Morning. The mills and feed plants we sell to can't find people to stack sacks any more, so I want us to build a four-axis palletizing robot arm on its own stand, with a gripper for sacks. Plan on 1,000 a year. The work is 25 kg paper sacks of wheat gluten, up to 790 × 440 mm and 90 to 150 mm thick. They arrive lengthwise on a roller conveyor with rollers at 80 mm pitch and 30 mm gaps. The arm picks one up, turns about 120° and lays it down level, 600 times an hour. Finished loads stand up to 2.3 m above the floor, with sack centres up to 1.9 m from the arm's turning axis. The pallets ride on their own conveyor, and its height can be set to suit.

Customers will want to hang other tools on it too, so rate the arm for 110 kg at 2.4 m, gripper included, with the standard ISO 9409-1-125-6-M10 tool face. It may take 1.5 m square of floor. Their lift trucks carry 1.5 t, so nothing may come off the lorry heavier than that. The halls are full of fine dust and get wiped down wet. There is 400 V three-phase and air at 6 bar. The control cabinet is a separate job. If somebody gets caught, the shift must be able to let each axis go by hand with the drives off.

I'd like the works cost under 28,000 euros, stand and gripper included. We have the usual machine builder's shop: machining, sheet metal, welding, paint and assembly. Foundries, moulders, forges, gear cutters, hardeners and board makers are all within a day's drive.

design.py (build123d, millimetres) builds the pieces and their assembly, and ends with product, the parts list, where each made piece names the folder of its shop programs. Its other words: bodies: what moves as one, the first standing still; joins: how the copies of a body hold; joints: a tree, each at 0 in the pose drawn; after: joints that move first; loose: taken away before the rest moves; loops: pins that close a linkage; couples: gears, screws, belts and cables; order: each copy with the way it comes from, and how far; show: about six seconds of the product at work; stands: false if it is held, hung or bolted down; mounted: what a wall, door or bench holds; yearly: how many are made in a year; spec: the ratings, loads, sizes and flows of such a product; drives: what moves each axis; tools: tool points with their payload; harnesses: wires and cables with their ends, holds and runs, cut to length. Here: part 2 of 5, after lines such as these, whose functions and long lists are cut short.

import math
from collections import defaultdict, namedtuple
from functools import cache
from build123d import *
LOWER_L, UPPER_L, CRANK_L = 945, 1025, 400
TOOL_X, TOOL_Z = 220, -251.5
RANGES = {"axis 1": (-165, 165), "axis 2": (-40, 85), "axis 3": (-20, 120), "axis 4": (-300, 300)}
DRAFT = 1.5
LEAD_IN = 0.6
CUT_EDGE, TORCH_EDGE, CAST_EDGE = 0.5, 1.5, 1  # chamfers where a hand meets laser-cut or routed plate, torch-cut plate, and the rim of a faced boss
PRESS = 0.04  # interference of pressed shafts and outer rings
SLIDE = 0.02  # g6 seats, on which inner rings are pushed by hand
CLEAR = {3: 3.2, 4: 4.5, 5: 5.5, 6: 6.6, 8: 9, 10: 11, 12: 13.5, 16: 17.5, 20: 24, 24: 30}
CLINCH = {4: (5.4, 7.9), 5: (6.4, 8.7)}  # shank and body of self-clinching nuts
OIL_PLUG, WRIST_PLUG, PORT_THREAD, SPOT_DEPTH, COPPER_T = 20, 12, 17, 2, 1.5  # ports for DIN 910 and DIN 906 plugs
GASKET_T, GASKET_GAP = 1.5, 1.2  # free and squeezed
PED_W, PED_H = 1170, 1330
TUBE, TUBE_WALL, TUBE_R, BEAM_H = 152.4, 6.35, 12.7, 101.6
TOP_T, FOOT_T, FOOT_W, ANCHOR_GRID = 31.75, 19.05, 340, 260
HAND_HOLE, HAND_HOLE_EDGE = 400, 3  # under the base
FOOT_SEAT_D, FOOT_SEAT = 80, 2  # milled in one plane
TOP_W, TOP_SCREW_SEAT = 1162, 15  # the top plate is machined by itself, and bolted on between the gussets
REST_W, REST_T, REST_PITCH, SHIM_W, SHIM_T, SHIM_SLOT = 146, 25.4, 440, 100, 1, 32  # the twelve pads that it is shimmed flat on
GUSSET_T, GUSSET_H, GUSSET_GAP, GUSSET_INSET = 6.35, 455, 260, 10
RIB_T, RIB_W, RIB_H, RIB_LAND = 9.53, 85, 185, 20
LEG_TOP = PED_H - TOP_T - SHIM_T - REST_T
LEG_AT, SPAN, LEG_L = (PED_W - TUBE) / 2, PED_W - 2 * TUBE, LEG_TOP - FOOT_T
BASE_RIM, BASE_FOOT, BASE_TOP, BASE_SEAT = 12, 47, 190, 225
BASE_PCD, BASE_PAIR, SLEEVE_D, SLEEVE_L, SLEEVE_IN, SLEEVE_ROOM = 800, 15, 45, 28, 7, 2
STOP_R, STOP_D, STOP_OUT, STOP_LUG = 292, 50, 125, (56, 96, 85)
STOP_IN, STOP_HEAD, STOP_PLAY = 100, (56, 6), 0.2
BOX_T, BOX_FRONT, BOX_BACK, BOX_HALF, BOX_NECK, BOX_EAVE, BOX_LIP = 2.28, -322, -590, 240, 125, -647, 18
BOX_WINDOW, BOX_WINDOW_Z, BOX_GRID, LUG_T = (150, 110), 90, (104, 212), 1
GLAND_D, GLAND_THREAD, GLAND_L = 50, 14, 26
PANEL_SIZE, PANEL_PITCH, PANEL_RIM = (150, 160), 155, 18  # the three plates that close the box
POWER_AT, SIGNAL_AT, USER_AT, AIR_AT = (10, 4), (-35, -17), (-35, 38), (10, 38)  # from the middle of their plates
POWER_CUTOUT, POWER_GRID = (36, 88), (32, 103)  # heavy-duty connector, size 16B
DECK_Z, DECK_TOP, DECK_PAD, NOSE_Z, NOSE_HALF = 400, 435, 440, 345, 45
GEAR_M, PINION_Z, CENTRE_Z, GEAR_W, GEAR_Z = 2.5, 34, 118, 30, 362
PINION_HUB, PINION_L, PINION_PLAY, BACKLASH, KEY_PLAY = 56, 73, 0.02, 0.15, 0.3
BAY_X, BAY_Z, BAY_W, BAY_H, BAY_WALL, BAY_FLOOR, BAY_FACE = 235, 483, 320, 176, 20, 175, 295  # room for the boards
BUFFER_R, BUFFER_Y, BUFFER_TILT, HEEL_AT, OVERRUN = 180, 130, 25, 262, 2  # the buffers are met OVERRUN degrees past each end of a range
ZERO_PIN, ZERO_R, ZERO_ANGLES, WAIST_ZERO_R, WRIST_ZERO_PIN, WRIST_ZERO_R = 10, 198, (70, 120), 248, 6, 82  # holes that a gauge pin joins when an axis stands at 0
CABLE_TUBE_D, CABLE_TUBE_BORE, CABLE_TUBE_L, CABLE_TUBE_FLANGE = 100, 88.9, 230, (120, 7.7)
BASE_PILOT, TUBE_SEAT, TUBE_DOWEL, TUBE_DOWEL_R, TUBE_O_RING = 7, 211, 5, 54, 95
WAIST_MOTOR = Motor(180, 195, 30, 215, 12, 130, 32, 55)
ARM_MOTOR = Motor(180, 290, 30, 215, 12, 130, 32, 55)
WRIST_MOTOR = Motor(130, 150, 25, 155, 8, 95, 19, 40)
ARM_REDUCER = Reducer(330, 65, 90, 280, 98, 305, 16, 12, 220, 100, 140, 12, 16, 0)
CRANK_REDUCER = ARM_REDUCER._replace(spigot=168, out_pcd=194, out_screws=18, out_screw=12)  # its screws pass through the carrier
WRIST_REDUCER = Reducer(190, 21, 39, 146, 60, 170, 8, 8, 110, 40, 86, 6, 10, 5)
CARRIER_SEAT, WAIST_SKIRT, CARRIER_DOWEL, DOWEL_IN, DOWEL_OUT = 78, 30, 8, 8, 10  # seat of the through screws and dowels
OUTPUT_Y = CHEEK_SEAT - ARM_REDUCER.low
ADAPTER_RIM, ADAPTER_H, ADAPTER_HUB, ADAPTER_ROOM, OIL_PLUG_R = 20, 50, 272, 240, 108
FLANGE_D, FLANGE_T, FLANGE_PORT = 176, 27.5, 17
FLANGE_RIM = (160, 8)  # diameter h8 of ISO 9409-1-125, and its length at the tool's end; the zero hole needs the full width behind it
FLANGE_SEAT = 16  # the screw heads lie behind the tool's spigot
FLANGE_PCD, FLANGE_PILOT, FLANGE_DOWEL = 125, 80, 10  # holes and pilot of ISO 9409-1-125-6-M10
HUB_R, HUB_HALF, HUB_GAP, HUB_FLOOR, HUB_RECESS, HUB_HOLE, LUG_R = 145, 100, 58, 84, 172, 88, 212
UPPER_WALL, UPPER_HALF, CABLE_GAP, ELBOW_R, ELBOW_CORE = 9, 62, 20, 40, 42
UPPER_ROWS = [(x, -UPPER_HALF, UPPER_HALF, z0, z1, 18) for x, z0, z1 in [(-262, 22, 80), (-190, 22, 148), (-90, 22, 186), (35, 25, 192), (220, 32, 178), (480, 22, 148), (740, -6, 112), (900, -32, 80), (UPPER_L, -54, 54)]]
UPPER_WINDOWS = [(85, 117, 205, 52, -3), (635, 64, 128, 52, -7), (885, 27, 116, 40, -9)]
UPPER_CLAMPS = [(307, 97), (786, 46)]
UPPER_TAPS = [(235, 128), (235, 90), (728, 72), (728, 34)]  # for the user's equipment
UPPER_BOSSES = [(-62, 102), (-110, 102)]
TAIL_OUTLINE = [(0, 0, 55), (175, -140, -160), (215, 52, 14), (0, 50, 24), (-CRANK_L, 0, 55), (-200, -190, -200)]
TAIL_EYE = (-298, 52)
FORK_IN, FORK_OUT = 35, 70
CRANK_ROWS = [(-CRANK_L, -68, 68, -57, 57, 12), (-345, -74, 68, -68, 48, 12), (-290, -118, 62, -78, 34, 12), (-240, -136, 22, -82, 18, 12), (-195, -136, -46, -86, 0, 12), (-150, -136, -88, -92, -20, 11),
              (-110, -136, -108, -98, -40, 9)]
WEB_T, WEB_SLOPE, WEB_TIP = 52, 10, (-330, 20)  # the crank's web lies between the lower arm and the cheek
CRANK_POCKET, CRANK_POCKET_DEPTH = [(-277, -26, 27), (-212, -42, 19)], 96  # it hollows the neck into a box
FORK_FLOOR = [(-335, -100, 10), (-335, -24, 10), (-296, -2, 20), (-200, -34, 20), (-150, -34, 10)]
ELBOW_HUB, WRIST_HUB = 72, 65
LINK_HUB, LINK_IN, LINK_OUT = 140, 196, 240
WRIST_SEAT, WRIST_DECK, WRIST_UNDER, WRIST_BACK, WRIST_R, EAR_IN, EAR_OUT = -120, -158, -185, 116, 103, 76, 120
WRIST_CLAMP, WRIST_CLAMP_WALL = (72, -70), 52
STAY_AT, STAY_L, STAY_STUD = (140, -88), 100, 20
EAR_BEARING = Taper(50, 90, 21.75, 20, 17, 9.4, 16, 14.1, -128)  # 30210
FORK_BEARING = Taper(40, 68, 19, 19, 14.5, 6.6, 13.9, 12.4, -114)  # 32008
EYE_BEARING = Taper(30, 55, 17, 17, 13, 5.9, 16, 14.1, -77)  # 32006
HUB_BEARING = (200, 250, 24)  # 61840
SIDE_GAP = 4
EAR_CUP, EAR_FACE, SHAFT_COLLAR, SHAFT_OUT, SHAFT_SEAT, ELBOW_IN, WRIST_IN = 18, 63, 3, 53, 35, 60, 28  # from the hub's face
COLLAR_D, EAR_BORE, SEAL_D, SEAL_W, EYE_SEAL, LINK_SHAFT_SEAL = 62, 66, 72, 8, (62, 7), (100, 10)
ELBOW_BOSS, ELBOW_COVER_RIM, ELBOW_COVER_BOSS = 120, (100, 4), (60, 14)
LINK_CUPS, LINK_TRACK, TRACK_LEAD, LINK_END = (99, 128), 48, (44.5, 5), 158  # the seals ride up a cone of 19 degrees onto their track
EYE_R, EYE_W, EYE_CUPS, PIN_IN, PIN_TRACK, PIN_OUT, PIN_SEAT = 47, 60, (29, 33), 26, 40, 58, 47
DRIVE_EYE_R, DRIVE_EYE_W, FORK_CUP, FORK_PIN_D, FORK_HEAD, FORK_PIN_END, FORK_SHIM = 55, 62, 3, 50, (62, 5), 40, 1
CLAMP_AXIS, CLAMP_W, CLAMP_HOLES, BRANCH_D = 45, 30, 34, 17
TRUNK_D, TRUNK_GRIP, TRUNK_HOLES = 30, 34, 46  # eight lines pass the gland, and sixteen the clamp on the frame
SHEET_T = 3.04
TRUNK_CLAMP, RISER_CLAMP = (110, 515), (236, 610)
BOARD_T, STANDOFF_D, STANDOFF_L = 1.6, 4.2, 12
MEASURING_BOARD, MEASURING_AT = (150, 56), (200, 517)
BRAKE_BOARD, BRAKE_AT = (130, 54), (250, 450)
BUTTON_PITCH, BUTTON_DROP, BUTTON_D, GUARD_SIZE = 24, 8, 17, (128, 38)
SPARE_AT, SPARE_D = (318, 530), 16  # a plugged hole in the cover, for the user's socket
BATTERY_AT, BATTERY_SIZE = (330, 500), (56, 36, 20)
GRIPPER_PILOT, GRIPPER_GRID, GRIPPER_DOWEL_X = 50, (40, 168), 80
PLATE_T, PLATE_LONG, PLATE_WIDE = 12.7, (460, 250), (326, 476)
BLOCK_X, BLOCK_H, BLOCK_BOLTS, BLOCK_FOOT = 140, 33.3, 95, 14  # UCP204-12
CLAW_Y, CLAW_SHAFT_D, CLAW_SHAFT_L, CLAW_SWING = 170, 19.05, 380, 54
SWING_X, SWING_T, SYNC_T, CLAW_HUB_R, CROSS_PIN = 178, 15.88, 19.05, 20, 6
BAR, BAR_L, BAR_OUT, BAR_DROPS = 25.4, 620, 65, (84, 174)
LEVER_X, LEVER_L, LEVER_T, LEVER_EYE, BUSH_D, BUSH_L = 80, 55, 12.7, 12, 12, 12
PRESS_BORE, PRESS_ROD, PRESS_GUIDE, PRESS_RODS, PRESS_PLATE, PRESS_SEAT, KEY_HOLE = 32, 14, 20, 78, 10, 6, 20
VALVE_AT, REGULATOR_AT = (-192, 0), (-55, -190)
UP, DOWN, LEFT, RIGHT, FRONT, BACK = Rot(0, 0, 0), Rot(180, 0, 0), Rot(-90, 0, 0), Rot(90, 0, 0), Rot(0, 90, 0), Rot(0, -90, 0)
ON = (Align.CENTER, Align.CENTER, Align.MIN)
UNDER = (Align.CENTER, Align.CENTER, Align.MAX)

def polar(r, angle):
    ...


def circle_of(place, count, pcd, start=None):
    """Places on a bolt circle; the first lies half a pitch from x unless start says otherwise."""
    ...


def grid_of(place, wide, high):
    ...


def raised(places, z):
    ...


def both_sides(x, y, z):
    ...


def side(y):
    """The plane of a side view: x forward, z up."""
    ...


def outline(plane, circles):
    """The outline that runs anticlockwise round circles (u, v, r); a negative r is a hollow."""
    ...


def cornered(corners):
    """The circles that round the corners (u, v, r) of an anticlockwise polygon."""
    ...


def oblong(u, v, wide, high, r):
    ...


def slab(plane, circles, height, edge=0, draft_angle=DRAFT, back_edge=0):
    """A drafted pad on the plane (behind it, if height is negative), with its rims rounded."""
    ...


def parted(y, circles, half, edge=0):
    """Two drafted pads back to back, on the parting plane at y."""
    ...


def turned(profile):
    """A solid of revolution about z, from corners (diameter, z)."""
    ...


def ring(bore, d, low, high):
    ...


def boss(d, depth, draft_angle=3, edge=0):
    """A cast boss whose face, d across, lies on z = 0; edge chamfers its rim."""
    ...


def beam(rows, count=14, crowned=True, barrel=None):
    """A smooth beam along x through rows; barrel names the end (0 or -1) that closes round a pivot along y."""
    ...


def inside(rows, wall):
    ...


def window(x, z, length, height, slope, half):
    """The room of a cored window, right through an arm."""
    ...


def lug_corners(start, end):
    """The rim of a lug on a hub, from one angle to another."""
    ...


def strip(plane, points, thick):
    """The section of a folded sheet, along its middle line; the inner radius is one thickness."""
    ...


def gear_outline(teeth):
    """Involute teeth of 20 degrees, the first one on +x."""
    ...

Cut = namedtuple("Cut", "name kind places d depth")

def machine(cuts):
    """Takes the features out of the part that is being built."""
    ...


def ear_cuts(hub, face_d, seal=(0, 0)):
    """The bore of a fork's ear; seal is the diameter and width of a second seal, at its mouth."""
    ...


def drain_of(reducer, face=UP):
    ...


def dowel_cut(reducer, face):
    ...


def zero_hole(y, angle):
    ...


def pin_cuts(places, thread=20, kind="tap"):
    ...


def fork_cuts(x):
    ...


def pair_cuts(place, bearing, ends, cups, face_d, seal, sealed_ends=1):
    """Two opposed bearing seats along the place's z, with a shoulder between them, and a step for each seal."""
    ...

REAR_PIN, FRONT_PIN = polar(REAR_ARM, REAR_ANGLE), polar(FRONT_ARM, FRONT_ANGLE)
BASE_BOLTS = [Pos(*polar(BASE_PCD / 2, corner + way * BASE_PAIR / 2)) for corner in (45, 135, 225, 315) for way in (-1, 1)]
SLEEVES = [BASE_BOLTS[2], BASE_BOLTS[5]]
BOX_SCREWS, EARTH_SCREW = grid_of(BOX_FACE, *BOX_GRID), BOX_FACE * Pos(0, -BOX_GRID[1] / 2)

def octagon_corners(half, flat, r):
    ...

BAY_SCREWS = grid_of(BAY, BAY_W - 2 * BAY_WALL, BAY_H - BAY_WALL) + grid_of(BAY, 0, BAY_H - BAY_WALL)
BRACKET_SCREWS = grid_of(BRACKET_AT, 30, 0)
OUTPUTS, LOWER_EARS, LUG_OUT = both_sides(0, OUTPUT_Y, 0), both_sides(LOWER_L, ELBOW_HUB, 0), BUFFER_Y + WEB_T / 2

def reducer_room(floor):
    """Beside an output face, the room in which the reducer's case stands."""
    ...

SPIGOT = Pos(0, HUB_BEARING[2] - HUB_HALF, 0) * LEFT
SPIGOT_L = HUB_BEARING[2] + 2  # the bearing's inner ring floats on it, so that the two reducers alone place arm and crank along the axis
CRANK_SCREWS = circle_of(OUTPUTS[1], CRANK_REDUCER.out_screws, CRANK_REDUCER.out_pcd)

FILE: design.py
CRANK_CUTS = [
    Cut("output face", "face", OUTPUTS[1:], 236, 4),
    Cut("output pilot", "seat", OUTPUTS[1:], CRANK_REDUCER.spigot, 16),
    Cut("output screw", "tap", CRANK_SCREWS, CRANK_REDUCER.out_screw, 26),
    dowel_cut(CRANK_REDUCER, OUTPUTS[1]),
    Cut("zero hole", "ream", [zero_hole(-LUG_OUT, ZERO_ANGLES[1])], ZERO_PIN, 16),
    Cut("spigot face", "face", [SPIGOT], HUB_BEARING[0] + 12, 4),
    Cut("driver way", "pocket", [SPIGOT], HUB_RECESS, OUTPUT_Y + SPIGOT.position.Y - 15),  # the screws of axis 2 are driven through it
    *fork_cuts(-CRANK_L)]


def crank_web():
    """It runs from the lug that stops axis 3 at its upper end, round the fork's root, to the straight heel that stops it at the lower."""
    lug = RANGES["axis 3"][1] + OVERRUN - BUFFER_TILT
    heel = lambda along: tuple(Vector(-along, -HUB_R).rotate(Axis.Z, -WEB_SLOPE))[:2]
    return cornered([(*polar(110, lug), 6), (*polar(LUG_R, lug), 6), lug_corners(lug, lug + 40)[1], (*WEB_TIP, 50), (*heel(HEEL_AT + 52), 20), (*heel(10), 6)])


@cache
def crank_skin():
    bore, plate = HUB_BEARING[0] - SLIDE, LUG_OUT - WEB_T - OUTPUT_Y
    with BuildPart() as crank:
        add(beam(CRANK_ROWS, 14, False, 0))
        with Locations(OUTPUTS[1]):
            add(turned([(0, plate + 6), (0, plate - 60), (2 * HUB_R + 22, plate - 60), (2 * HUB_R + 10, plate + 6)]), mode=Mode.SUBTRACT)  # room for the lower arm's hub
        add(parted(-BUFFER_Y, crank_web(), WEB_T / 2, 4))
        add(slab(side(-LUG_OUT), CRANK_POCKET, -CRANK_POCKET_DEPTH, 12, 3), mode=Mode.SUBTRACT)
        add(slab(side(2 - OUTPUT_Y), oblong(-30, 10 - HUB_R, 120, 80, 10), 30, 0, -10), mode=Mode.SUBTRACT)
        with Locations(OUTPUTS[1]):
            add(reducer_room(-2), mode=Mode.SUBTRACT)
            add(turned([(0, 0), (0, plate), (2 * HUB_R - 12, plate), (2 * HUB_R - 4, plate + 4), (2 * HUB_R - 2, BUFFER_Y - OUTPUT_Y), (2 * HUB_R - 14, -2), (231, -2), (230, 0)]))
        with Locations(SPIGOT):
            add(turned([(0, 0), (0, -SPIGOT_L - 4), (bore + 20, -SPIGOT_L - 4), (bore + 12, -SPIGOT_L), (bore, -SPIGOT_L), (bore, -LEAD_IN), (bore - 2 * LEAD_IN, 0)]))
        with Locations(*both_sides(-CRANK_L, FORK_OUT, 0)):
            add(boss(80, 14, edge=CAST_EDGE))
    return crank.part


def fork_room():
    return slab(side(FORK_IN), cornered([(-490, -100, 10), *FORK_FLOOR, (FORK_FLOOR[-1][0], 85, 10), (-490, 85, 10)]), 2 * FORK_IN, 6, 0, 6)


def make_crank():
    with BuildPart() as crank:
        add(crank_skin())
        add(fork_room(), mode=Mode.SUBTRACT)
        machine(CRANK_CUTS)
    return crank.part


ELBOW_HUBS, WRIST_HUBS = both_sides(0, ELBOW_HUB, 0), both_sides(UPPER_L, WRIST_HUB, 0)
UPPER_PADS = [Pos(x, UPPER_HALF + 5, z) * LEFT * Rot(0, 0, 90) for x, z in UPPER_CLAMPS]
UPPER_CUTS = [
    Cut("hub face", "face", ELBOW_HUBS + WRIST_HUBS, 74, 4),
    Cut("elbow shaft", "seat", ELBOW_HUBS, EAR_BEARING.bore, ELBOW_IN + 1),
    Cut("wrist shaft", "seat", WRIST_HUBS, EAR_BEARING.bore, WRIST_IN + 1),
    *fork_cuts(-CRANK_L),
    Cut("lifting eye", "recess", both_sides(TAIL_EYE[0], FORK_OUT + 2, TAIL_EYE[1]), 24, FORK_OUT - FORK_IN + 3),
    Cut("clamp screw", "drill", [p for pad in UPPER_PADS for p in grid_of(pad, CLAMP_HOLES, 0)], CLEAR[6], UPPER_WALL + 6),
    Cut("equipment hole", "tap through", [p for x, z in UPPER_TAPS for p in both_sides(x, UPPER_HALF + 1, z)], 12, UPPER_WALL + 2),
    Cut("equipment boss", "tap through", [Pos(x, UPPER_HALF + 5, z) * LEFT for x, z in UPPER_BOSSES], 8, UPPER_WALL + 6),
    Cut("wrist shaft screw", "tap through", raised(WRIST_HUBS, -WRIST_IN - 1), 12, WRIST_HUB - CABLE_GAP - WRIST_IN - 1)]


@cache
def upper_arm_skin():
    with BuildPart() as arm:
        add(parted(0, TAIL_OUTLINE, FORK_OUT - 2, 7))
        for y, depth in ((FORK_OUT - 2, 4), (2 - FORK_OUT, -4)):
            add(slab(side(y), [(-245, 36, 13), (-105, 36, 18)], depth, 0, 25), mode=Mode.SUBTRACT)
        add(beam(UPPER_ROWS, 24, barrel=-1))
        for places, d in ((ELBOW_HUBS + WRIST_HUBS, 66), (both_sides(-CRANK_L, FORK_OUT, 0), 80), ([Pos(x, UPPER_HALF + 5, z) * LEFT for x, z in UPPER_BOSSES], 30),
                          ([p for pad in UPPER_PADS for p in grid_of(pad, CLAMP_HOLES, 0)], 30)):
            with Locations(*places):
                add(boss(d, 10, edge=CAST_EDGE))
        with Locations(*both_sides(TAIL_EYE[0], FORK_OUT + 2, TAIL_EYE[1])):
            add(boss(48, FORK_OUT + 2, DRAFT, CAST_EDGE))
    return arm.part


@cache
def upper_arm_rooms():
    """The core: the hollow, the gaps at the three pivots, and the windows. It reaches out of the arm as prints."""
    rows = inside(UPPER_ROWS, UPPER_WALL)
    rows = [(-185, *rows[1][1:3], 50, 136, 9), *rows[2:8], (965, *rows[7][1:3], -34, 57, 9)]
    with BuildPart() as room:
        add(beam(rows, 20))
        extrude(outline(Plane.XY.offset(-85), oblong(70, 0, 290, 84, 24)), 165)  # the harness passes under and before the elbow's hub
        Cylinder(ELBOW_R, 200, rotation=(90, 0, 0), mode=Mode.SUBTRACT)
        extrude(outline(Plane.XY, oblong(UPPER_L, 0, 190, 2 * CABLE_GAP, 18)), 100, both=True)
        extrude(outline(Plane.XY, oblong(-375, 0, 220, 2 * FORK_IN, 12)), 110, both=True)
        for opening in UPPER_WINDOWS:
            add(window(*opening, 95))
    return room.part


def make_upper_arm():
    with BuildPart() as arm:
        add(upper_arm_skin())
        add(upper_arm_rooms(), mode=Mode.SUBTRACT)
        Cylinder(ELBOW_CORE / 2, 2 * ELBOW_HUB, rotation=(90, 0, 0), mode=Mode.SUBTRACT)
        machine(UPPER_CUTS)
    return arm.part


LINK_PINS = [Pos(REAR_PIN[0], -LINK_OUT, REAR_PIN[1]) * RIGHT, Pos(FRONT_PIN[0], -LINK_IN, FRONT_PIN[1]) * LEFT]
LINK_PARTING = -(LINK_IN + LINK_OUT) / 2
LINK_CUTS = [*pair_cuts(ELBOW_HUBS[1], FORK_BEARING, (LINK_HUB - ELBOW_HUB, LINK_OUT - ELBOW_HUB), LINK_CUPS, 108, (SEAL_D, SEAL_W)), *pin_cuts(LINK_PINS, LINK_OUT - LINK_IN - PIN_IN - 1, "tap through")]


@cache
def link_skin():
    half = (LINK_OUT - LINK_IN) / 2
    with BuildPart() as link:
        add(parted(LINK_PARTING, [(0, 0, 44), (*FRONT_PIN, 24), (*REAR_PIN, 24)], half - 8, 5))
        for way in (1, -1):
            add(slab(side(LINK_PARTING), [(-4, 78, 20), (128, 152, 10), (-180, 146, 10)], way * half, 0, -3), mode=Mode.SUBTRACT)
        for (x, z), d, inner in (((0, 0), 102, LINK_HUB), (FRONT_PIN, 70, LINK_IN), (REAR_PIN, 70, LINK_IN)):
            with Locations(Pos(x, -inner, z) * LEFT):
                low = inner - LINK_OUT
                add(turned([(0, 0), (0, low), (d - 2 * CAST_EDGE, low), (d, low + CAST_EDGE), (d + 5, inner + LINK_PARTING), (d, -CAST_EDGE), (d - 2 * CAST_EDGE, 0)]))
    return link.part


def make_link():
    with BuildPart() as link:
        add(link_skin())
        machine(LINK_CUTS)
    return link.part


@cache
def rod_skin(length, eye_r, eye_w, deep, wide, edge=0, kink=0):
    """An I-section rod along x with an eye at each end; edge chamfers eyes that no fork covers, and a kink lifts it clear of the shoulder motor."""
    def shank(r, short):
        ends = [(short, kink * short / 200, r), (length - short, kink * short / (length - 200), r)]
        return [ends[0], (185, kink - 300, r - 300), ends[1], (185, kink - 300, r + 300)] if kink else ends
    rim = [(0, eye_w / 2), (2 * (eye_r - edge) - 3, eye_w / 2), *[(2 * eye_r - 3, eye_w / 2 - edge)] * bool(edge)]
    with BuildPart() as rod:
        add(parted(0, shank(deep / 2, 0), wide / 2, 4))
        for x, way in ((0, 1), (length, -1)):
            lean = kink * 0.5 if x == 0 else kink * 0.14
            add(parted(0, [(x, 0, eye_r - 6), (x + way * 100, lean, deep / 2 - 4)], wide / 2 - 1, 4))
            with Locations(Pos(x, 0, 0) * LEFT):
                add(turned([*[(d, -z) for d, z in rim], (2 * eye_r, 0), *reversed(rim)]))
        for way in (1, -1):
            add(slab(side(way * wide / 2), shank(deep / 2 - 8, 85), way * (wide / 2 - 6), 3, 8), mode=Mode.SUBTRACT)
    return rod.part


def eye_cuts(x, turn):
    """A levelling rod's eye; turn points from the pin's root to its cap."""
    return pair_cuts(Pos(x, 0, 0) * turn * Pos(0, 0, -SIDE_GAP - EYE_W / 2), EYE_BEARING, (SIDE_GAP, SIDE_GAP + EYE_W), EYE_CUPS, 2 * EYE_R + 3, EYE_SEAL)


DRIVE_ROD, LOWER_ROD, UPPER_ROD = (LOWER_L, DRIVE_EYE_R, DRIVE_EYE_W, 56, 48), (LOWER_L, EYE_R, EYE_W, 44, 32, CAST_EDGE, 28), (UPPER_L, EYE_R, EYE_W, 44, 32, CAST_EDGE)
DRIVE_ROD_CUTS = [cut for x in (0, LOWER_L) for cut in pair_cuts(Pos(x, 0, 0) * LEFT, FORK_BEARING, (-DRIVE_EYE_W / 2, DRIVE_EYE_W / 2), (-FORK_CUP, FORK_CUP), 2 * DRIVE_EYE_R + 3, (SEAL_D, SEAL_W), 2)]
LOWER_ROD_CUTS = eye_cuts(0, RIGHT) + eye_cuts(LOWER_L, RIGHT)
UPPER_ROD_CUTS = eye_cuts(0, LEFT) + eye_cuts(UPPER_L, RIGHT)


def rod(sizes, cuts):
    with BuildPart() as part:
        add(rod_skin(*sizes))
        machine(cuts)
    return part.part


def make_drive_rod():
    return rod(DRIVE_ROD, DRIVE_ROD_CUTS)


def make_lower_rod():
    return rod(LOWER_ROD, LOWER_ROD_CUTS)


def make_upper_rod():
    return rod(UPPER_ROD, UPPER_ROD_CUTS)


WRIST_PIN = Pos(FRONT_PIN[0], -WRIST_HUB - EAR_FACE, FRONT_PIN[1]) * RIGHT
WRIST_TOP, WRIST_BOTTOM = Pos(TOOL_X, 0, WRIST_SEAT), Pos(TOOL_X, 0, WRIST_UNDER) * DOWN
WRIST_PAD = Pos(WRIST_CLAMP[0], -EAR_OUT, WRIST_CLAMP[1]) * RIGHT * Rot(0, 0, 45)
STAY = Pos(*STAY_AT, WRIST_UNDER) * DOWN
WRIST_PORTS = grid_of(Pos(WRIST_BACK, 0, (WRIST_DECK + WRIST_SEAT - 3) / 2) * BACK, 0, 32)  # filler and vent; the drain is in the tool flange
WRIST_CUTS = [
    Cut("reducer face", "face", [WRIST_BOTTOM], 2 * WRIST_R + 2, 4),
    Cut("reducer pilot", "seat", [WRIST_BOTTOM], WRIST_REDUCER.body, 24),
    Cut("case screw", "tap", circle_of(WRIST_BOTTOM, WRIST_REDUCER.screws, WRIST_REDUCER.pcd), 8, 20),
    Cut("stay face", "face", [STAY], 80, 4),
    Cut("stay", "tap", [STAY], 10, STAY_STUD + 4),
    Cut("motor face", "face", [WRIST_TOP], 170, 4),
    Cut("motor pilot", "seat", [WRIST_TOP], WRIST_MOTOR.pilot, 8),
    Cut("motor screw", "tap", circle_of(WRIST_TOP, 4, WRIST_MOTOR.pcd), 8, 18),
    Cut("oil port", "port", WRIST_PORTS, WRIST_PLUG, 69),
    Cut("zero way", "drill", [WRIST_TOP * Pos(WRIST_ZERO_R, 0, -3)], CLEAR[WRIST_ZERO_PIN], WRIST_SEAT - WRIST_DECK - 3),  # the pin goes down before the motor, through the reducer's flange into the tool flange
    Cut("zero hole", "ream", [WRIST_BOTTOM * Pos(WRIST_ZERO_R, 0)], WRIST_ZERO_PIN, WRIST_DECK - WRIST_UNDER),
    *[cut for hub in both_sides(0, WRIST_HUB, 0) for cut in ear_cuts(hub, 118)],
    Cut("clamp screw", "drill", grid_of(WRIST_PAD, CLAMP_HOLES, 0), CLEAR[6], WRIST_CLAMP_WALL),
    *pin_cuts([WRIST_PIN], WRIST_HUB + EAR_FACE - EAR_IN - PIN_IN - 1, "tap through")]


@cache
def wrist_casting():
    left = [(0, 0, 61), (138, -126, 30), (215, -140, 15), (190, -44, -80)]
    right = [(0, 0, 61), (138, -126, 30), (236, -132, 22), (*FRONT_PIN, 44), (72, 142, -86)]
    with BuildPart() as wrist:
        add(slab(Plane.XY.offset(WRIST_DECK), [(TOOL_X, 0, WRIST_R + 10), (WRIST_BACK + 22, 96, 22), (WRIST_BACK + 22, -96, 22)], WRIST_SEAT - WRIST_DECK - 3, 6, 0, 6))
        with Locations(WRIST_BOTTOM):
            add(boss(2 * WRIST_R - 4, 35))
        add(slab(Plane.XY.offset(WRIST_UNDER), [(*STAY_AT, 14), (STAY_AT[0] + 15, STAY_AT[1] + 32, 24)], 35, 0, -3))  # the stay's boss
        add(slab(Plane.XY.offset(WRIST_SEAT), oblong(TOOL_X, 0, WRIST_MOTOR.side, WRIST_MOTOR.side, 19), -8, 0, 0))
        add(slab(side(EAR_IN + 18), left, EAR_IN + 18 - EAR_OUT, 9, back_edge=3))
        add(slab(side(-EAR_IN - 18), right, EAR_OUT - EAR_IN - 18, 9, back_edge=3))
        for y, thick in ((EAR_IN + 24, 24), (-EAR_IN - 24, -24)):
            add(slab(side(y), [(0, -12, 38), (132, -132, 14)], thick, 8))
        with Locations(*both_sides(0, WRIST_HUB + EAR_FACE, 0)):
            add(boss(110, EAR_FACE - SIDE_GAP, DRAFT, CAST_EDGE))
        with Locations(WRIST_PAD * Pos(0, 0, -WRIST_CLAMP_WALL) * DOWN):
            add(boss(56, 30))
        with Locations(WRIST_PIN):
            add(boss(70, WRIST_HUB + EAR_FACE - EAR_IN, DRAFT, CAST_EDGE))
        with Locations(WRIST_TOP):
            Cylinder(42, 70, align=UNDER, mode=Mode.SUBTRACT)
    return wrist.part


def make_wrist_housing():
    with BuildPart() as wrist:
        add(wrist_casting())
        machine(WRIST_CUTS)
    return wrist.part


OIL_PLUGS = circle_of(Pos(0, 0, ADAPTER_H), 2, 2 * OIL_PLUG_R, 90)  # drain and filler; the oil stands 60 below the filler, so that it has room to swell
ADAPTER_CUTS = [
    Cut("case face", "face", [DOWN], ARM_REDUCER.flange + 6, 4),
    Cut("case pilot", "seat", [DOWN], ARM_REDUCER.body, 9),
    Cut("motor face", "face", [Pos(0, 0, ADAPTER_H)], ADAPTER_HUB - 10, 4),
    Cut("motor pilot", "seat", [Pos(0, 0, ADAPTER_H)], ARM_MOTOR.pilot, 31),
    Cut("screw face", "pocket", circle_of(Pos(0, 0, ADAPTER_RIM + 2), ARM_REDUCER.screws, ARM_REDUCER.pcd), 20, 2),
    Cut("case screw", "drill", circle_of(DOWN, ARM_REDUCER.screws, ARM_REDUCER.pcd), CLEAR[12], ADAPTER_RIM + 1),
    Cut("motor screw", "tap", circle_of(Pos(0, 0, ADAPTER_H), 4, ARM_MOTOR.pcd), 12, 18),
    Cut("oil port", "port", OIL_PLUGS, OIL_PLUG, 31)]


def motor_flange_skin():
    d = ARM_REDUCER.flange
    return turned([(ADAPTER_ROOM + 8, 0), (d - 1.5, 0), (d, ADAPTER_RIM), (d - 2, ADAPTER_RIM + 2), (ADAPTER_HUB + 8, ADAPTER_RIM + 2), (ADAPTER_HUB, ADAPTER_RIM + 6), (ADAPTER_HUB - 6, ADAPTER_H - 5),
                   (ADAPTER_HUB - 16, ADAPTER_H), (ARM_MOTOR.pilot - 6, ADAPTER_H), (ARM_MOTOR.pilot - 9, ADAPTER_RIM), (ADAPTER_ROOM, ADAPTER_RIM)])


def make_motor_flange():
    with BuildPart() as flange:
        add(motor_flange_skin())
        machine(ADAPTER_CUTS)
    return flange.part


def motor_corners(motor, inset=0):
    half = motor.side / 2 - inset
    return octagon_corners(half, half / 2, 8)


def motor_section(motor, inset=0):
    return cornered(motor_corners(motor, inset))


def cover_screws(motor):
    return circle_of(Pos(0, 0, motor.cover - 7), 4, round(0.95 * motor.side))


def cover_skin(motor):
    with BuildPart() as skin:
        add(slab(Plane.XY, motor_section(motor), motor.cover, 1.5, 1))
        with Locations(*cover_screws(motor)):
            add(turned([(0, 7 - motor.cover), (CLEAR[5], 7 - motor.cover), (CLEAR[5] + 1.2, 0), (10, 0), (11, 7), (0, 7)]), mode=Mode.SUBTRACT)
    return skin.part


def cover_room(motor):
    with BuildPart() as room:
        add(slab(Plane.XY, motor_section(motor, 4), motor.cover - 4, 2, 3))
        with Locations(*[p * Pos(0, 0, 7 - motor.cover) * DOWN for p in cover_screws(motor)]):
            add(boss(15, motor.cover), mode=Mode.SUBTRACT)
    return room.part


def motor_cover(motor):
    with BuildPart() as cover:
        add(cover_skin(motor))
        add(cover_room(motor), mode=Mode.SUBTRACT)
    return cover.part


def make_motor_cover():
    return motor_cover(ARM_MOTOR)


def make_wrist_motor_cover():
    return motor_cover(WRIST_MOTOR)


def gasket(rim, opening, holes):
    """rim and opening: corners (x, y, r); holes: the places of its M5 screws."""
    with BuildPart() as part:
        with BuildSketch():
            add(outline(Plane.XY, cornered(rim)))
            add(outline(Plane.XY, cornered(opening)), mode=Mode.SUBTRACT)
            with Locations(*[(p.position.X, p.position.Y) for p in holes]):
                Circle(CLEAR[5] / 2, mode=Mode.SUBTRACT)
        extrude(amount=GASKET_T, dir=(0, 0, 1))
    return part.part


def motor_gasket_plan(motor):
    return motor_corners(motor), motor_corners(motor, 16), cover_screws(motor)


def make_motor_gasket():
    return gasket(*motor_gasket_plan(ARM_MOTOR))


def make_wrist_motor_gasket():
    return gasket(*motor_gasket_plan(WRIST_MOTOR))


# ---------------------------------------------------------------- turned pieces; contours are (diameter, z), from the lower end up

def turned_piece(outer, bore=(), cuts=()):
    with BuildPart() as part:
        add(turned([*outer, *(reversed(bore) if bore else [(0, outer[-1][1]), (0, outer[0][1])])]))
        machine(cuts)
    return part.part


def seat_and_thread(d, start, nut, end):
    """A bearing's seat, and the thread of the locknut that bears at nut. The thread is drawn at its nominal size; cut to 6g, it lets the cone pass."""
    return [(d - SLIDE, start), (d - SLIDE, nut - 3), (d, nut - 2), (d, end - 1), (d - 2, end)]


SHAFT_D, EAR_NUT, LINK_SHOULDER, LINK_NUT = EAR_BEARING.bore, EAR_CUP + EAR_BEARING.width, LINK_CUPS[0] - FORK_BEARING.width, LINK_CUPS[1] + FORK_BEARING.width


def stub_contour(root):
    return [(SHAFT_D - 2, -root), (SHAFT_D + PRESS, 2 - root), (SHAFT_D + PRESS, 0), (COLLAR_D, 0), (COLLAR_D, SHAFT_COLLAR), *seat_and_thread(SHAFT_D, SHAFT_COLLAR, EAR_NUT, SHAFT_OUT)]


def stub_bore(root, screw):
    return [(CLEAR[screw], -root), (CLEAR[screw], SHAFT_SEAT), (1.5 * screw + 1, SHAFT_SEAT), (1.5 * screw + 1, SHAFT_OUT)]


# A screw through each wrist stub clamps its collar on the hub. At the elbow, one screw draws both stubs against the hub between them.
PIVOT_SHAFT, PIVOT_SHAFT_BORE = stub_contour(WRIST_IN), stub_bore(WRIST_IN, 12)
ELBOW_SHAFT, ELBOW_SHAFT_BORE = stub_contour(ELBOW_IN), stub_bore(ELBOW_IN, 16)

LINK_SHAFT = [*ELBOW_SHAFT[:-1], (LINK_TRACK, SHAFT_OUT), (LINK_TRACK, LINK_SHOULDER - TRACK_LEAD[1]), (TRACK_LEAD[0], LINK_SHOULDER),
              *seat_and_thread(FORK_BEARING.bore, LINK_SHOULDER, LINK_NUT, LINK_END)]
LINK_SHAFT_THREAD = Cut("tie screw", "tap", [Pos(0, 0, -ELBOW_IN) * DOWN], 16, 34)


def make_pivot_shaft():
    return turned_piece(PIVOT_SHAFT, PIVOT_SHAFT_BORE)


def make_elbow_shaft():
    return turned_piece(ELBOW_SHAFT, ELBOW_SHAFT_BORE)


def make_link_shaft():
    return turned_piece(LINK_SHAFT, cuts=[LINK_SHAFT_THREAD])


ELBOW_COVER = [(EAR_BEARING.od - 2, -8), (EAR_BEARING.od + PRESS, -7), (EAR_BEARING.od + PRESS, 0), (ELBOW_COVER_RIM[0], 0), (ELBOW_COVER_RIM[0], ELBOW_COVER_RIM[1] - 1), (ELBOW_COVER_RIM[0] - 2, ELBOW_COVER_RIM[1]),
               (ELBOW_COVER_BOSS[0], ELBOW_COVER_RIM[1]), (ELBOW_COVER_BOSS[0], ELBOW_COVER_BOSS[1] - 2), (ELBOW_COVER_BOSS[0] - 4, ELBOW_COVER_BOSS[1])]
ELBOW_COVER_THREAD = Cut("puller", "tap", [Pos(0, 0, ELBOW_COVER_BOSS[1])], 8, 12)


def make_elbow_cover():
    return turned_piece(ELBOW_COVER, cuts=[ELBOW_COVER_THREAD])


# A spacer stands between the two cones of each opposed pair, and takes the force of the nut or screw. It is ground to the measured pair, for 0.03 of preload.
FORK_SPACER, EYE_SPACER, LINK_SPACER = ((bearing.bore + 0.2, bearing.bore + 7, cups[1] - cups[0]) for bearing, cups in ((FORK_BEARING, (-FORK_CUP, FORK_CUP)), (EYE_BEARING, EYE_CUPS), (FORK_BEARING, LINK_CUPS)))


def spacer(bore, d, length):
    return ring(bore, d, 0, length)


def make_fork_spacer():
    return spacer(*FORK_SPACER)


def make_eye_spacer():
    return spacer(*EYE_SPACER)


def make_link_spacer():
    return spacer(*LINK_SPACER)


PIN_D, PIN_COLLAR, PIN_NUT = EYE_BEARING.bore, EYE_CUPS[0] - EYE_BEARING.width, EYE_CUPS[1] + EYE_BEARING.width
ROD_PIN = [(PIN_D - 2, -PIN_IN), (PIN_D + PRESS, 2 - PIN_IN), (PIN_D + PRESS, 0), (PIN_TRACK, 0), (PIN_TRACK, PIN_COLLAR - 1), (PIN_TRACK - 1, PIN_COLLAR), *seat_and_thread(PIN_D, PIN_COLLAR, PIN_NUT, PIN_OUT)]
ROD_PIN_BORE = [(CLEAR[10], -PIN_IN), (CLEAR[10], PIN_SEAT), (18, PIN_SEAT), (18, PIN_OUT)]


def make_rod_pin():
    return turned_piece(ROD_PIN, ROD_PIN_BORE)


FORK_CONE = FORK_CUP + FORK_BEARING.width


def trunnion(under_head):
    return [(FORK_PIN_D - 1, FORK_CONE), (FORK_PIN_D + PRESS, FORK_CONE + 1), (FORK_PIN_D + PRESS, under_head), (FORK_HEAD[0], under_head), (FORK_HEAD[0], FORK_OUT - 1), (FORK_HEAD[0] - 2, FORK_OUT)]


# The screw clamps sleeve, cones and spacer on the pin's shoulder. Shims, chosen to suit, fill what is then left under the sleeve's head.
FORK_SEAT = FORK_OUT - FORK_HEAD[1]
FORK_SLEEVE = trunnion(FORK_SEAT + FORK_SHIM)
FORK_PIN = [(FORK_BEARING.bore - 2, -FORK_PIN_END), (FORK_BEARING.bore - SLIDE, 1 - FORK_PIN_END), (FORK_BEARING.bore - SLIDE, FORK_CONE), *trunnion(FORK_SEAT)]
FORK_PIN_THREAD = Cut("lock screw", "tap", [Pos(0, 0, -FORK_PIN_END) * DOWN], 12, 28)
FORK_PIN_PULLER = Cut("puller", "tap", [Pos(0, 0, FORK_OUT)], 16, 20)
FORK_SCREW_SEAT = FORK_OUT - 13
FORK_SLEEVE_BORE = [(FORK_BEARING.bore + 0.1, FORK_CONE), (FORK_BEARING.bore + 0.1, FORK_PIN_END + 2), (CLEAR[12], FORK_PIN_END + 2), (CLEAR[12], FORK_SCREW_SEAT), (22, FORK_SCREW_SEAT), (22, FORK_OUT)]


def make_fork_pin():
    return turned_piece(FORK_PIN, cuts=[FORK_PIN_THREAD, FORK_PIN_PULLER])


def make_fork_sleeve():
    return turned_piece(FORK_SLEEVE, FORK_SLEEVE_BORE)


# A plain, ductile pin that drops in from the deck. An overrun at full speed and load, 3.2 kJ, bends it by 25 degrees at 85 kN, with 155 MPa in its seat; it is then renewed.
STOP_L = STOP_IN + STOP_OUT
STOP_PIN = [(STOP_D - 4, -STOP_L), (STOP_D - STOP_PLAY, 2 - STOP_L), (STOP_D - STOP_PLAY, 0), (STOP_HEAD[0], 0), (STOP_HEAD[0], STOP_HEAD[1] - 1), (STOP_HEAD[0] - 2, STOP_HEAD[1])]


def make_stop_pin():
    return turned_piece(STOP_PIN)


CABLE_TUBE = [(CABLE_TUBE_FLANGE[0], 0), CABLE_TUBE_FLANGE, (CABLE_TUBE_D, CABLE_TUBE_FLANGE[1]), (CABLE_TUBE_D, CABLE_TUBE_L - 2), (CABLE_TUBE_D - 2, CABLE_TUBE_L)]
CABLE_WAY = [(CABLE_TUBE_BORE + 5, 0), (CABLE_TUBE_BORE, 5), (CABLE_TUBE_BORE, CABLE_TUBE_L - 5), (CABLE_TUBE_BORE + 5, CABLE_TUBE_L)]
TUBE_GROOVE = (TUBE_O_RING + 0.4, 24, 28)
TUBE_CUTS = [Cut("dowel", "drill", [Pos(TUBE_DOWEL_R, 0) * DOWN], CLEAR[TUBE_DOWEL], CABLE_TUBE_FLANGE[1])]


def make_cable_tube():
    with BuildPart() as tube:
        add(turned_piece(CABLE_TUBE, CABLE_WAY, TUBE_CUTS))
        add(ring(TUBE_GROOVE[0], CABLE_TUBE_D + 2, *TUBE_GROOVE[1:]), mode=Mode.SUBTRACT)
    return tube.part


GUIDE_SLEEVE = [(SLEEVE_D - 2, 0), (SLEEVE_D - 0.06, 1), (SLEEVE_D - 0.06, SLEEVE_L - 3), (SLEEVE_D - 2, SLEEVE_L)]
SLEEVE_BORE = 25


def make_guide_sleeve():
    return turned_piece(GUIDE_SLEEVE, [(SLEEVE_BORE, 0), (SLEEVE_BORE, SLEEVE_L)])


TOOL_FLANGE = [(FLANGE_RIM[0] - 2, 0), (FLANGE_RIM[0], 1), FLANGE_RIM, (FLANGE_D - 2, FLANGE_RIM[1]), (FLANGE_D, FLANGE_RIM[1] + 1), (FLANGE_D, FLANGE_T - 1), (FLANGE_D - 2, FLANGE_T)]
FLANGE_PILOTS = [Cut("tool pilot", "seat", [DOWN], FLANGE_PILOT, 8), Cut("carrier pilot", "seat", [Pos(0, 0, FLANGE_T)], WRIST_REDUCER.spigot, 7)]
FLANGE_SCREWS = circle_of(Pos(0, 0, FLANGE_SEAT) * DOWN, WRIST_REDUCER.out_screws, WRIST_REDUCER.out_pcd)
TOOL_SCREWS, TOOL_DOWEL = circle_of(DOWN, 6, FLANGE_PCD), DOWN * Pos(FLANGE_PCD / 2, 0)
WRIST_DRAIN = Pos(-FLANGE_D / 2, 0, FLANGE_PORT) * BACK
FLANGE_CUTS = [Cut("screw head", "pocket", raised(FLANGE_SCREWS, FLANGE_SEAT), 18, FLANGE_SEAT), Cut("carrier screw", "drill", FLANGE_SCREWS, CLEAR[10], FLANGE_T - FLANGE_SEAT),
               Cut("tool screw", "tap through", TOOL_SCREWS, 10, FLANGE_T), Cut("dowel", "ream", [TOOL_DOWEL], FLANGE_DOWEL - 0.03, DOWEL_IN + 1), dowel_cut(WRIST_REDUCER, Pos(0, 0, FLANGE_T)),
               Cut("oil port", "port", [WRIST_DRAIN], WRIST_PLUG, (FLANGE_D - WRIST_REDUCER.out_pcd + WRIST_REDUCER.drain) / 2),
               Cut("oil way", "drill", [drain_of(WRIST_REDUCER, Pos(0, 0, FLANGE_T))], WRIST_REDUCER.drain, FLANGE_T - FLANGE_PORT),
               Cut("zero hole", "ream", [Pos(WRIST_ZERO_R, 0, FLANGE_T)], WRIST_ZERO_PIN, 12)]


def make_tool_flange():
    return turned_piece(TOOL_FLANGE, cuts=FLANGE_PILOTS + FLANGE_CUTS)


def key_of(motor):
    """Width, and height over the axis, of the DIN 6885 key in a motor's shaft."""
    return {32: (10, 19), 19: (6, 12)}[motor.shaft]


def keyway(motor, play=KEY_PLAY, bore_play=0):
    wide, high = key_of(motor)
    with BuildSketch() as sketch:
        Circle((motor.shaft + bore_play) / 2)
        Rectangle(high + play, wide + play / 10, align=(Align.MIN, Align.CENTER))
    return sketch.sketch


def make_waist_pinion():
    with BuildPart() as pinion:
        extrude(gear_outline(PINION_Z), GEAR_W, dir=(0, 0, 1))
        Cylinder(PINION_HUB / 2, PINION_L, align=ON)
        extrude(keyway(WAIST_MOTOR, bore_play=PINION_PLAY), PINION_L, mode=Mode.SUBTRACT)
    return pinion.part


# ---------------------------------------------------------------- pedestal

def square_tube(high, length):
    with BuildPart() as tube:
        with BuildSketch():
            RectangleRounded(TUBE, high, TUBE_R)
            RectangleRounded(TUBE - 2 * TUBE_WALL, high - 2 * TUBE_WALL, TUBE_R - TUBE_WALL, mode=Mode.SUBTRACT)
        extrude(amount=length / 2, both=True)
        machine(tube_vent(high))
    return tube.part


def tube_vent(high):
    return [Cut("weld vent", "drill", [Pos(0, -high / 2, 0) * RIGHT], 5, TUBE_WALL)]


def make_leg():
    return square_tube(TUBE, LEG_L)


def make_top_beam():
    return square_tube(BEAM_H, SPAN)


def make_low_rail():
    return square_tube(TUBE, SPAN)


def plate(sketch, thick, cuts=(), edge=0, back_edge=0):
    """A flat piece; edge and back_edge chamfer the blank's rims on its top and its underside."""
    with BuildPart() as part:
        extrude(sketch, thick, dir=(0, 0, 1))
        for size, end in ((edge, -1), (back_edge, 0)):
            if size:
                chamfer(part.faces().sort_by(Axis.Z)[end].edges(), size)
        machine(cuts)
    return part.part


RESTS = [Rot(0, 0, 90 * k) * Pos(LEG_AT, y) for k in range(4) for y in (LEG_AT, -REST_PITCH / 2, REST_PITCH / 2)]  # one on each leg, and two on each beam
TOP_PLATE_CUTS = [Cut("foot seat", "recess", raised(BASE_BOLTS, TOP_T), FOOT_SEAT_D, FOOT_SEAT), Cut("sleeve seat", "seat", raised(SLEEVES, TOP_T - FOOT_SEAT), SLEEVE_D, SLEEVE_IN),
                  Cut("screw head", "recess", raised(RESTS, TOP_T), 28, TOP_T - TOP_SCREW_SEAT), Cut("plate screw", "drill", raised(RESTS, TOP_SCREW_SEAT), 18.5, TOP_SCREW_SEAT),
                  Cut("base bolt", "tap through", raised(BASE_BOLTS, TOP_T - FOOT_SEAT), 24, TOP_T - FOOT_SEAT)]


def top_plate_blank():
    with BuildSketch() as blank:
        RectangleRounded(TOP_W, TOP_W, TUBE_R)
        Circle(HAND_HOLE / 2, mode=Mode.SUBTRACT)
    return blank.sketch


def make_top_plate():
    with BuildPart() as top:
        extrude(top_plate_blank(), TOP_T, dir=(0, 0, 1))
        chamfer(top.faces().sort_by(Axis.Z)[-1].inner_wires()[0].edges(), HAND_HOLE_EDGE)
        chamfer(top.faces().sort_by(Axis.Z)[-1].outer_wire().edges(), TORCH_EDGE)
        machine(TOP_PLATE_CUTS)
    return top.part


REST_PAD_CUTS = [Cut("plate screw", "tap through", [Pos(0, 0, REST_T)], 16, REST_T)]


def rest_pad_blank():
    with BuildSketch() as blank:
        RectangleRounded(REST_W, REST_W, 10)
    return blank.sketch


def make_rest_pad():
    return plate(rest_pad_blank(), REST_T, REST_PAD_CUTS)


FOOT_PLATE_CUTS = [Cut("anchor", "drill", grid_of(Pos(0, 0, FOOT_T), ANCHOR_GRID, ANCHOR_GRID), CLEAR[20], FOOT_T)]


def foot_plate_blank():
    with BuildSketch() as blank:
        RectangleRounded(FOOT_W, FOOT_W, 10)
    return blank.sketch


def make_foot_plate():
    return plate(foot_plate_blank(), FOOT_T, FOOT_PLATE_CUTS, TORCH_EDGE)


def foot_rib_blank():
    with BuildSketch() as blank:
        Polygon((0, 0), (RIB_W, 0), (RIB_W, RIB_LAND), (RIB_LAND, RIB_H), (0, RIB_H), align=None)
    return blank.sketch


def make_foot_rib():
    return plate(foot_rib_blank(), RIB_T)


def gusset_plate_blank():
    half = [(PED_W / 2 - GUSSET_INSET, -GUSSET_INSET), (PED_W / 2 - GUSSET_INSET, -GUSSET_INSET - GUSSET_H), (SPAN / 2, -GUSSET_INSET - GUSSET_H), (GUSSET_GAP / 2, LEG_TOP - BEAM_H - PED_H)]
    with BuildSketch() as blank:
        Polygon(*[(-x, y) for x, y in half], *reversed(half), align=None)
    return blank.sketch


def make_gusset_plate():
    return plate(gusset_plate_blank(), GUSSET_T, edge=CUT_EDGE)


# ---------------------------------------------------------------- connector box, cable bracket and boards

BOX_LOW, BOX_H = BASE_RIM + BOX_T, BASE_TOP - BASE_RIM - BOX_T
BOX_SIDE = [(BOX_BACK + BOX_T, BOX_HALF), (BOX_FRONT - BOX_T / 2 - BOX_HALF + BOX_NECK, BOX_HALF), (BOX_FRONT - BOX_T / 2, BOX_NECK)]
BOX_LINE = [*BOX_SIDE, *[(x, -y) for x, y in reversed(BOX_SIDE)]]
GLAND = Pos(BOX_FRONT - BOX_T, 0, BOX_WINDOW_Z) * BACK
BOX_REAR = Plane((BOX_BACK, 0, BOX_LOW + BOX_H / 2), (0, -1, 0), (-1, 0, 0)).location
PANELS = {piece: Pos(k * PANEL_PITCH, 0) for k, piece in enumerate(("Signal plate", "Blanking plate", "Connector plate"), -1)}
PANEL_SCREWS = grid_of(UP, PANEL_SIZE[0] - PANEL_RIM, PANEL_SIZE[1] - PANEL_RIM) + grid_of(UP, PANEL_SIZE[0] - PANEL_RIM, 0)
ROUND_SOCKETS = {"Signal socket": SIGNAL_AT, "User socket": USER_AT, "Air inlet": AIR_AT}
BOX_BACK_CUTS = [Cut("clinch nut", "drill", [panel * p for panel in PANELS.values() for p in raised(PANEL_SCREWS, BOX_T)], CLINCH[5][0], BOX_T)]
PANEL_CUTS = [Cut("clinch nut", "drill", grid_of(Pos(*POWER_AT, BOX_T), *POWER_GRID), CLINCH[4][0], BOX_T)]


def corners_of(size, inset, r):
    return [(i * (size[0] / 2 - inset), j * (size[1] / 2 - inset), r) for i, j in ((-1, -1), (1, -1), (1, 1), (-1, 1))]


PANEL_GASKET_PLAN = corners_of(PANEL_SIZE, 0, 12), corners_of(PANEL_SIZE, PANEL_RIM, 6), PANEL_SCREWS


def box_openings():
    with BuildSketch() as openings:
        with Locations((0, BOX_WINDOW_Z)):
            Circle(GLAND_D / 2 + 0.2)
        with Locations(*[(p.position.Y, p.position.Z) for p in BOX_SCREWS]):
            Circle(CLEAR[8] / 2)
        with Locations((EARTH_SCREW.position.Y, EARTH_SCREW.position.Z)):
            Circle(CLEAR[6] / 2)
    return openings.sketch


def make_box_wall():
    with BuildPart() as wall:
        extrude(strip(Plane.XY.offset(BOX_LOW), BOX_LINE, BOX_T), BOX_H, dir=(0, 0, 1))
        extrude(Plane.YZ.offset(BOX_FRONT) * box_openings(), 2 * BOX_T, both=True, mode=Mode.SUBTRACT)
    return wall.part


def box_plan(back):
    half = [(back, BOX_HALF + 4, 3), (BOX_SIDE[1][0] + 2, BOX_HALF + 4, 3), (BOX_FRONT, BOX_NECK + 3, 3)]
    return outline(Plane.XY, cornered([*[(x, -y, r) for x, y, r in half], *reversed(half)]))


def make_box_floor():
    return plate(box_plan(BOX_BACK), BOX_T)


LIP_Y, LIP_ENDS = BOX_HALF + 4 + 2 * BOX_T, (BOX_EAVE + 4, BOX_SIDE[1][0])
LIP_LINE = [(-LIP_Y, -BOX_LIP), (-LIP_Y, BOX_T / 2), (LIP_Y, BOX_T / 2), (LIP_Y, -BOX_LIP)]
LIP_TAPER = [(LIP_ENDS[0], 0), (BOX_BACK, 0), (LIP_ENDS[0], BOX_LIP / 2)]  # the corner that each lip lacks under the eave, from its edge


def make_box_roof():
    with BuildPart() as roof:
        extrude(box_plan(BOX_EAVE), BOX_T, dir=(0, 0, 1))
        extrude(strip(Plane.YZ.offset(LIP_ENDS[0]), LIP_LINE, BOX_T), LIP_ENDS[1] - LIP_ENDS[0], dir=(1, 0, 0))
        with BuildSketch(Plane.XZ):
            Polygon(*[(x, z - BOX_LIP) for x, z in LIP_TAPER], align=None)
        extrude(amount=LIP_Y + BOX_T, both=True, mode=Mode.SUBTRACT)
    return roof.part


def box_back_blank():
    with BuildSketch() as blank:
        Rectangle(2 * BOX_HALF + BOX_T, BOX_H)
        with Locations(*PANELS.values()):
            add(outline(Plane.XY, cornered(PANEL_GASKET_PLAN[1])), mode=Mode.SUBTRACT)
    return blank.sketch


def make_box_back():
    return plate(box_back_blank(), BOX_T, BOX_BACK_CUTS)


def make_box_gasket():
    return gasket(*PANEL_GASKET_PLAN)


def blanking_plate_blank():
    with BuildSketch() as blank:
        add(outline(Plane.XY, cornered(PANEL_GASKET_PLAN[0])))
        with Locations(*PANEL_SCREWS):
            Circle(CLEAR[5] / 2, mode=Mode.SUBTRACT)
    return blank.sketch


def make_blanking_plate():
    return plate(blanking_plate_blank(), BOX_T)


def connector_plate_blank():
    with BuildSketch() as blank:
        add(blanking_plate_blank())
        with Locations(POWER_AT):
            RectangleRounded(*POWER_CUTOUT, 2, mode=Mode.SUBTRACT)
    return blank.sketch


def make_connector_plate():
    return plate(connector_plate_blank(), BOX_T, PANEL_CUTS)


def signal_plate_blank():
    with BuildSketch() as blank:
        add(blanking_plate_blank())
        with Locations(*ROUND_SOCKETS.values()):
            Circle(10.2, mode=Mode.SUBTRACT)
    return blank.sketch


def make_signal_plate():
    return plate(signal_plate_blank(), BOX_T)


BRACKET_LINE = [(-CLAMP_AXIS - 40, DECK_PAD + SHEET_T / 2), (-CLAMP_AXIS - SHEET_T / 2, DECK_PAD + SHEET_T / 2), (-CLAMP_AXIS - SHEET_T / 2, DECK_PAD + 20)]
BRACKET_W = 52
BRACKET_CLAMPS = [Pos(x, -CLAMP_AXIS - SHEET_T, z) * RIGHT * Rot(0, 0, turn) for (x, z), turn in ((TRUNK_CLAMP, 90), (RISER_CLAMP, 0))]


def bracket_upright():
    (x, z), (top_x, top_z), half = TRUNK_CLAMP, RISER_CLAMP, BRACKET_W / 2
    with BuildSketch() as upright:
        with BuildLine():
            edge = FilletPolyline((x + half, BRACKET_LINE[2][1]), (x + half, z + 15), (top_x + 30, top_z - 20), (top_x + 30, top_z + 14), (top_x - 45, top_z + 14), (x - half, z + 28), (x - half, BRACKET_LINE[2][1]), radius=8)
            Line(edge @ 0, edge @ 1)
        make_face()
        with Locations(*[(p.position.X, p.position.Z) for clamp, holes in zip(BRACKET_CLAMPS, (TRUNK_HOLES, CLAMP_HOLES)) for p in grid_of(clamp, holes, 0)]):
            Circle(CLEAR[6] / 2, mode=Mode.SUBTRACT)
    return upright.sketch


def make_cable_bracket():
    with BuildPart() as bracket:
        extrude(strip(Plane.YZ.offset(TRUNK_CLAMP[0]), BRACKET_LINE, SHEET_T), BRACKET_W / 2, both=True)
        extrude(side(-CLAMP_AXIS) * bracket_upright(), SHEET_T, dir=(0, -1, 0))
        machine([Cut("foot screw", "drill", raised(BRACKET_SCREWS, SHEET_T), CLEAR[8], SHEET_T)])
    return bracket.part


def on_cover(at):
    return Pos(at[0] - BAY_X, BAY_Z - at[1])


def board_holes(size):
    return grid_of(UP, size[0] - 10, size[1] - 10)


GUARD_AT = on_cover((BRAKE_AT[0], BRAKE_AT[1] - BUTTON_DROP))
BUTTONS = [Pos((k - 1.5) * BUTTON_PITCH, 0) for k in range(4)]
STANDOFFS = [on_cover(at) * p for at, size in ((MEASURING_AT, MEASURING_BOARD), (BRAKE_AT, BRAKE_BOARD)) for p in board_holes(size)]
BATTERY_SCREWS = grid_of(on_cover(BATTERY_AT) * DOWN, BATTERY_SIZE[0] + 12, 0)
BOARD_COVER_CUTS = [Cut("standoff", "ream", raised(STANDOFFS, SHEET_T), STANDOFF_D - 0.03, SHEET_T), Cut("battery screw", "tap through", BATTERY_SCREWS, 3, SHEET_T)]
COVER_HOLES = [on_cover((p.position.X, p.position.Z)) for p in BAY_SCREWS]
COVER_GASKET_PLAN = corners_of((BAY_W, BAY_H), 0, BAY_WALL), corners_of((BAY_W, BAY_H), BAY_WALL, 14), COVER_HOLES


def make_board_cover_gasket():
    return gasket(*COVER_GASKET_PLAN)


def board_cover_blank():
    with BuildSketch() as blank:
        RectangleRounded(BAY_W, BAY_H, BAY_WALL)
        with Locations(*COVER_HOLES):
            Circle(CLEAR[5] / 2, mode=Mode.SUBTRACT)
        with Locations(*[GUARD_AT * p for p in BUTTONS]):
            Circle(BUTTON_D / 2, mode=Mode.SUBTRACT)
        with Locations(on_cover(SPARE_AT)):
            Circle(SPARE_D / 2, mode=Mode.SUBTRACT)
    return blank.sketch


def make_board_cover():
    return plate(board_cover_blank(), SHEET_T, BOARD_COVER_CUTS)


def make_button_guard():
    with BuildPart() as guard:
        add(slab(Plane.XY, oblong(0, 0, *GUARD_SIZE, 17), 6, 2, 5))
        with Locations(*BUTTONS):
            add(turned([(0, 7), (0, 4), (8, 4), (9, 1.2), (BUTTON_D, 1.2), (BUTTON_D + 2, 7)]), mode=Mode.SUBTRACT)
            add(turned([(0, 0), (0, -6.5), (5, -6.5), (6, 0)]))
    return guard.part


def board(size):
    with BuildPart() as part:
        with BuildSketch():
            Rectangle(*size)
            with Locations(*board_holes(size)):
                Circle(CLEAR[3] / 2, mode=Mode.SUBTRACT)
        extrude(amount=BOARD_T)
    return part.part


def make_measuring_board():
    return board(MEASURING_BOARD)


def make_brake_board():
    return board(BRAKE_BOARD)


# ---------------------------------------------------------------- gripper

BLOCKS = grid_of(UP, 2 * BLOCK_X, 2 * CLAW_Y)
PRESSER_SCREWS, PAD_SCREWS, GRIPPER_SCREWS = grid_of(UP, 34, 96), grid_of(UP, 30, 98), grid_of(UP, *GRIPPER_GRID)
VALVE_SCREWS, REGULATOR_SCREWS = grid_of(Pos(*VALVE_AT), 0, 124), grid_of(Pos(*REGULATOR_AT), 56, 0)
GRIPPER_PLATE_CUTS = [Cut("pillow block", "tap through", raised([p for block in BLOCKS for p in grid_of(block, 0, BLOCK_BOLTS)], PLATE_T), 10, PLATE_T),
                      Cut("valve screw", "tap through", raised(VALVE_SCREWS + REGULATOR_SCREWS, PLATE_T), 5, PLATE_T),
                      Cut("presser screw head", "pocket", raised(PRESSER_SCREWS, PLATE_T), 11, PLATE_T - PRESS_SEAT), Cut("presser screw", "drill", raised(PRESSER_SCREWS, PRESS_SEAT), CLEAR[6], PRESS_SEAT),
                      Cut("pilot", "seat", [Pos(0, 0, PLATE_T)], GRIPPER_PILOT, 6), Cut("dowel", "ream", [Pos(GRIPPER_DOWEL_X, 0, PLATE_T)], FLANGE_DOWEL - 0.03, DOWEL_IN),
                      Cut("swivel screw", "drill", raised(GRIPPER_SCREWS, PLATE_T), CLEAR[10], PLATE_T)]


def gripper_plate_blank():
    with BuildSketch() as blank:
        Rectangle(*PLATE_LONG)
        Rectangle(*PLATE_WIDE)
        fillet(blank.vertices(), 14)
        with Locations((LEVER_X + 3, CLAW_Y - 34)):
            RectangleRounded(60, 156, 10, mode=Mode.SUBTRACT)  # the synchronising lever stands through it
        with Locations((180, 0)):
            RectangleRounded(56, 180, 20, mode=Mode.SUBTRACT)
        with Locations((-35, CLAW_Y)):
            RectangleRounded(130, 80, 20, mode=Mode.SUBTRACT)
    return blank.sketch


def make_gripper_plate():
    return plate(gripper_plate_blank(), PLATE_T, GRIPPER_PLATE_CUTS, CUT_EDGE, CUT_EDGE)


# A claw has x along its shaft and y outward. Angles run from +y toward +z; the claws are drawn shut.
SYNC_TILT = math.degrees(math.asin(LEVER_L / CLAW_Y))
DRIVE_LEVER = -90 - CLAW_SWING / 2
FAR_LEVERS = [(-LEVER_X, DRIVE_LEVER), (LEVER_X, DRIVE_LEVER + 180 + SYNC_TILT)]
NEAR_LEVERS = [(LEVER_X, DRIVE_LEVER), (-LEVER_X, DRIVE_LEVER - SYNC_TILT)]
CLAW_BORE = CLAW_SHAFT_D + 0.03


def claw_shaft_cuts(levers):
    return [Cut("cross pin", "drill", [Pos(x, 0, 0) * Rot(angle, 0, 0) * Pos(0, 0, CLAW_SHAFT_D / 2) for x, angle in [*levers, (-SWING_X, -40), (SWING_X, -40)]], CROSS_PIN, CLAW_SHAFT_D)]


def claw_shaft(levers):
    with BuildPart() as shaft:
        Cylinder(CLAW_SHAFT_D / 2, CLAW_SHAFT_L, rotation=(0, 90, 0))
        machine(claw_shaft_cuts(levers))
    return shaft.part


def make_far_claw_shaft():
    return claw_shaft(FAR_LEVERS)


def make_near_claw_shaft():
    return claw_shaft(NEAR_LEVERS)


def hub_cuts(thick, angle):
    return [Cut("cross pin", "drill", [Rot(0, 0, angle) * Pos(0, CLAW_HUB_R + 1, thick / 2) * LEFT], CROSS_PIN, 2 * CLAW_HUB_R + 2), Cut("shaft", "ream", [Pos(0, 0, thick)], CLAW_BORE, thick)]


BAR_FACE = BAR_OUT + BAR / 2
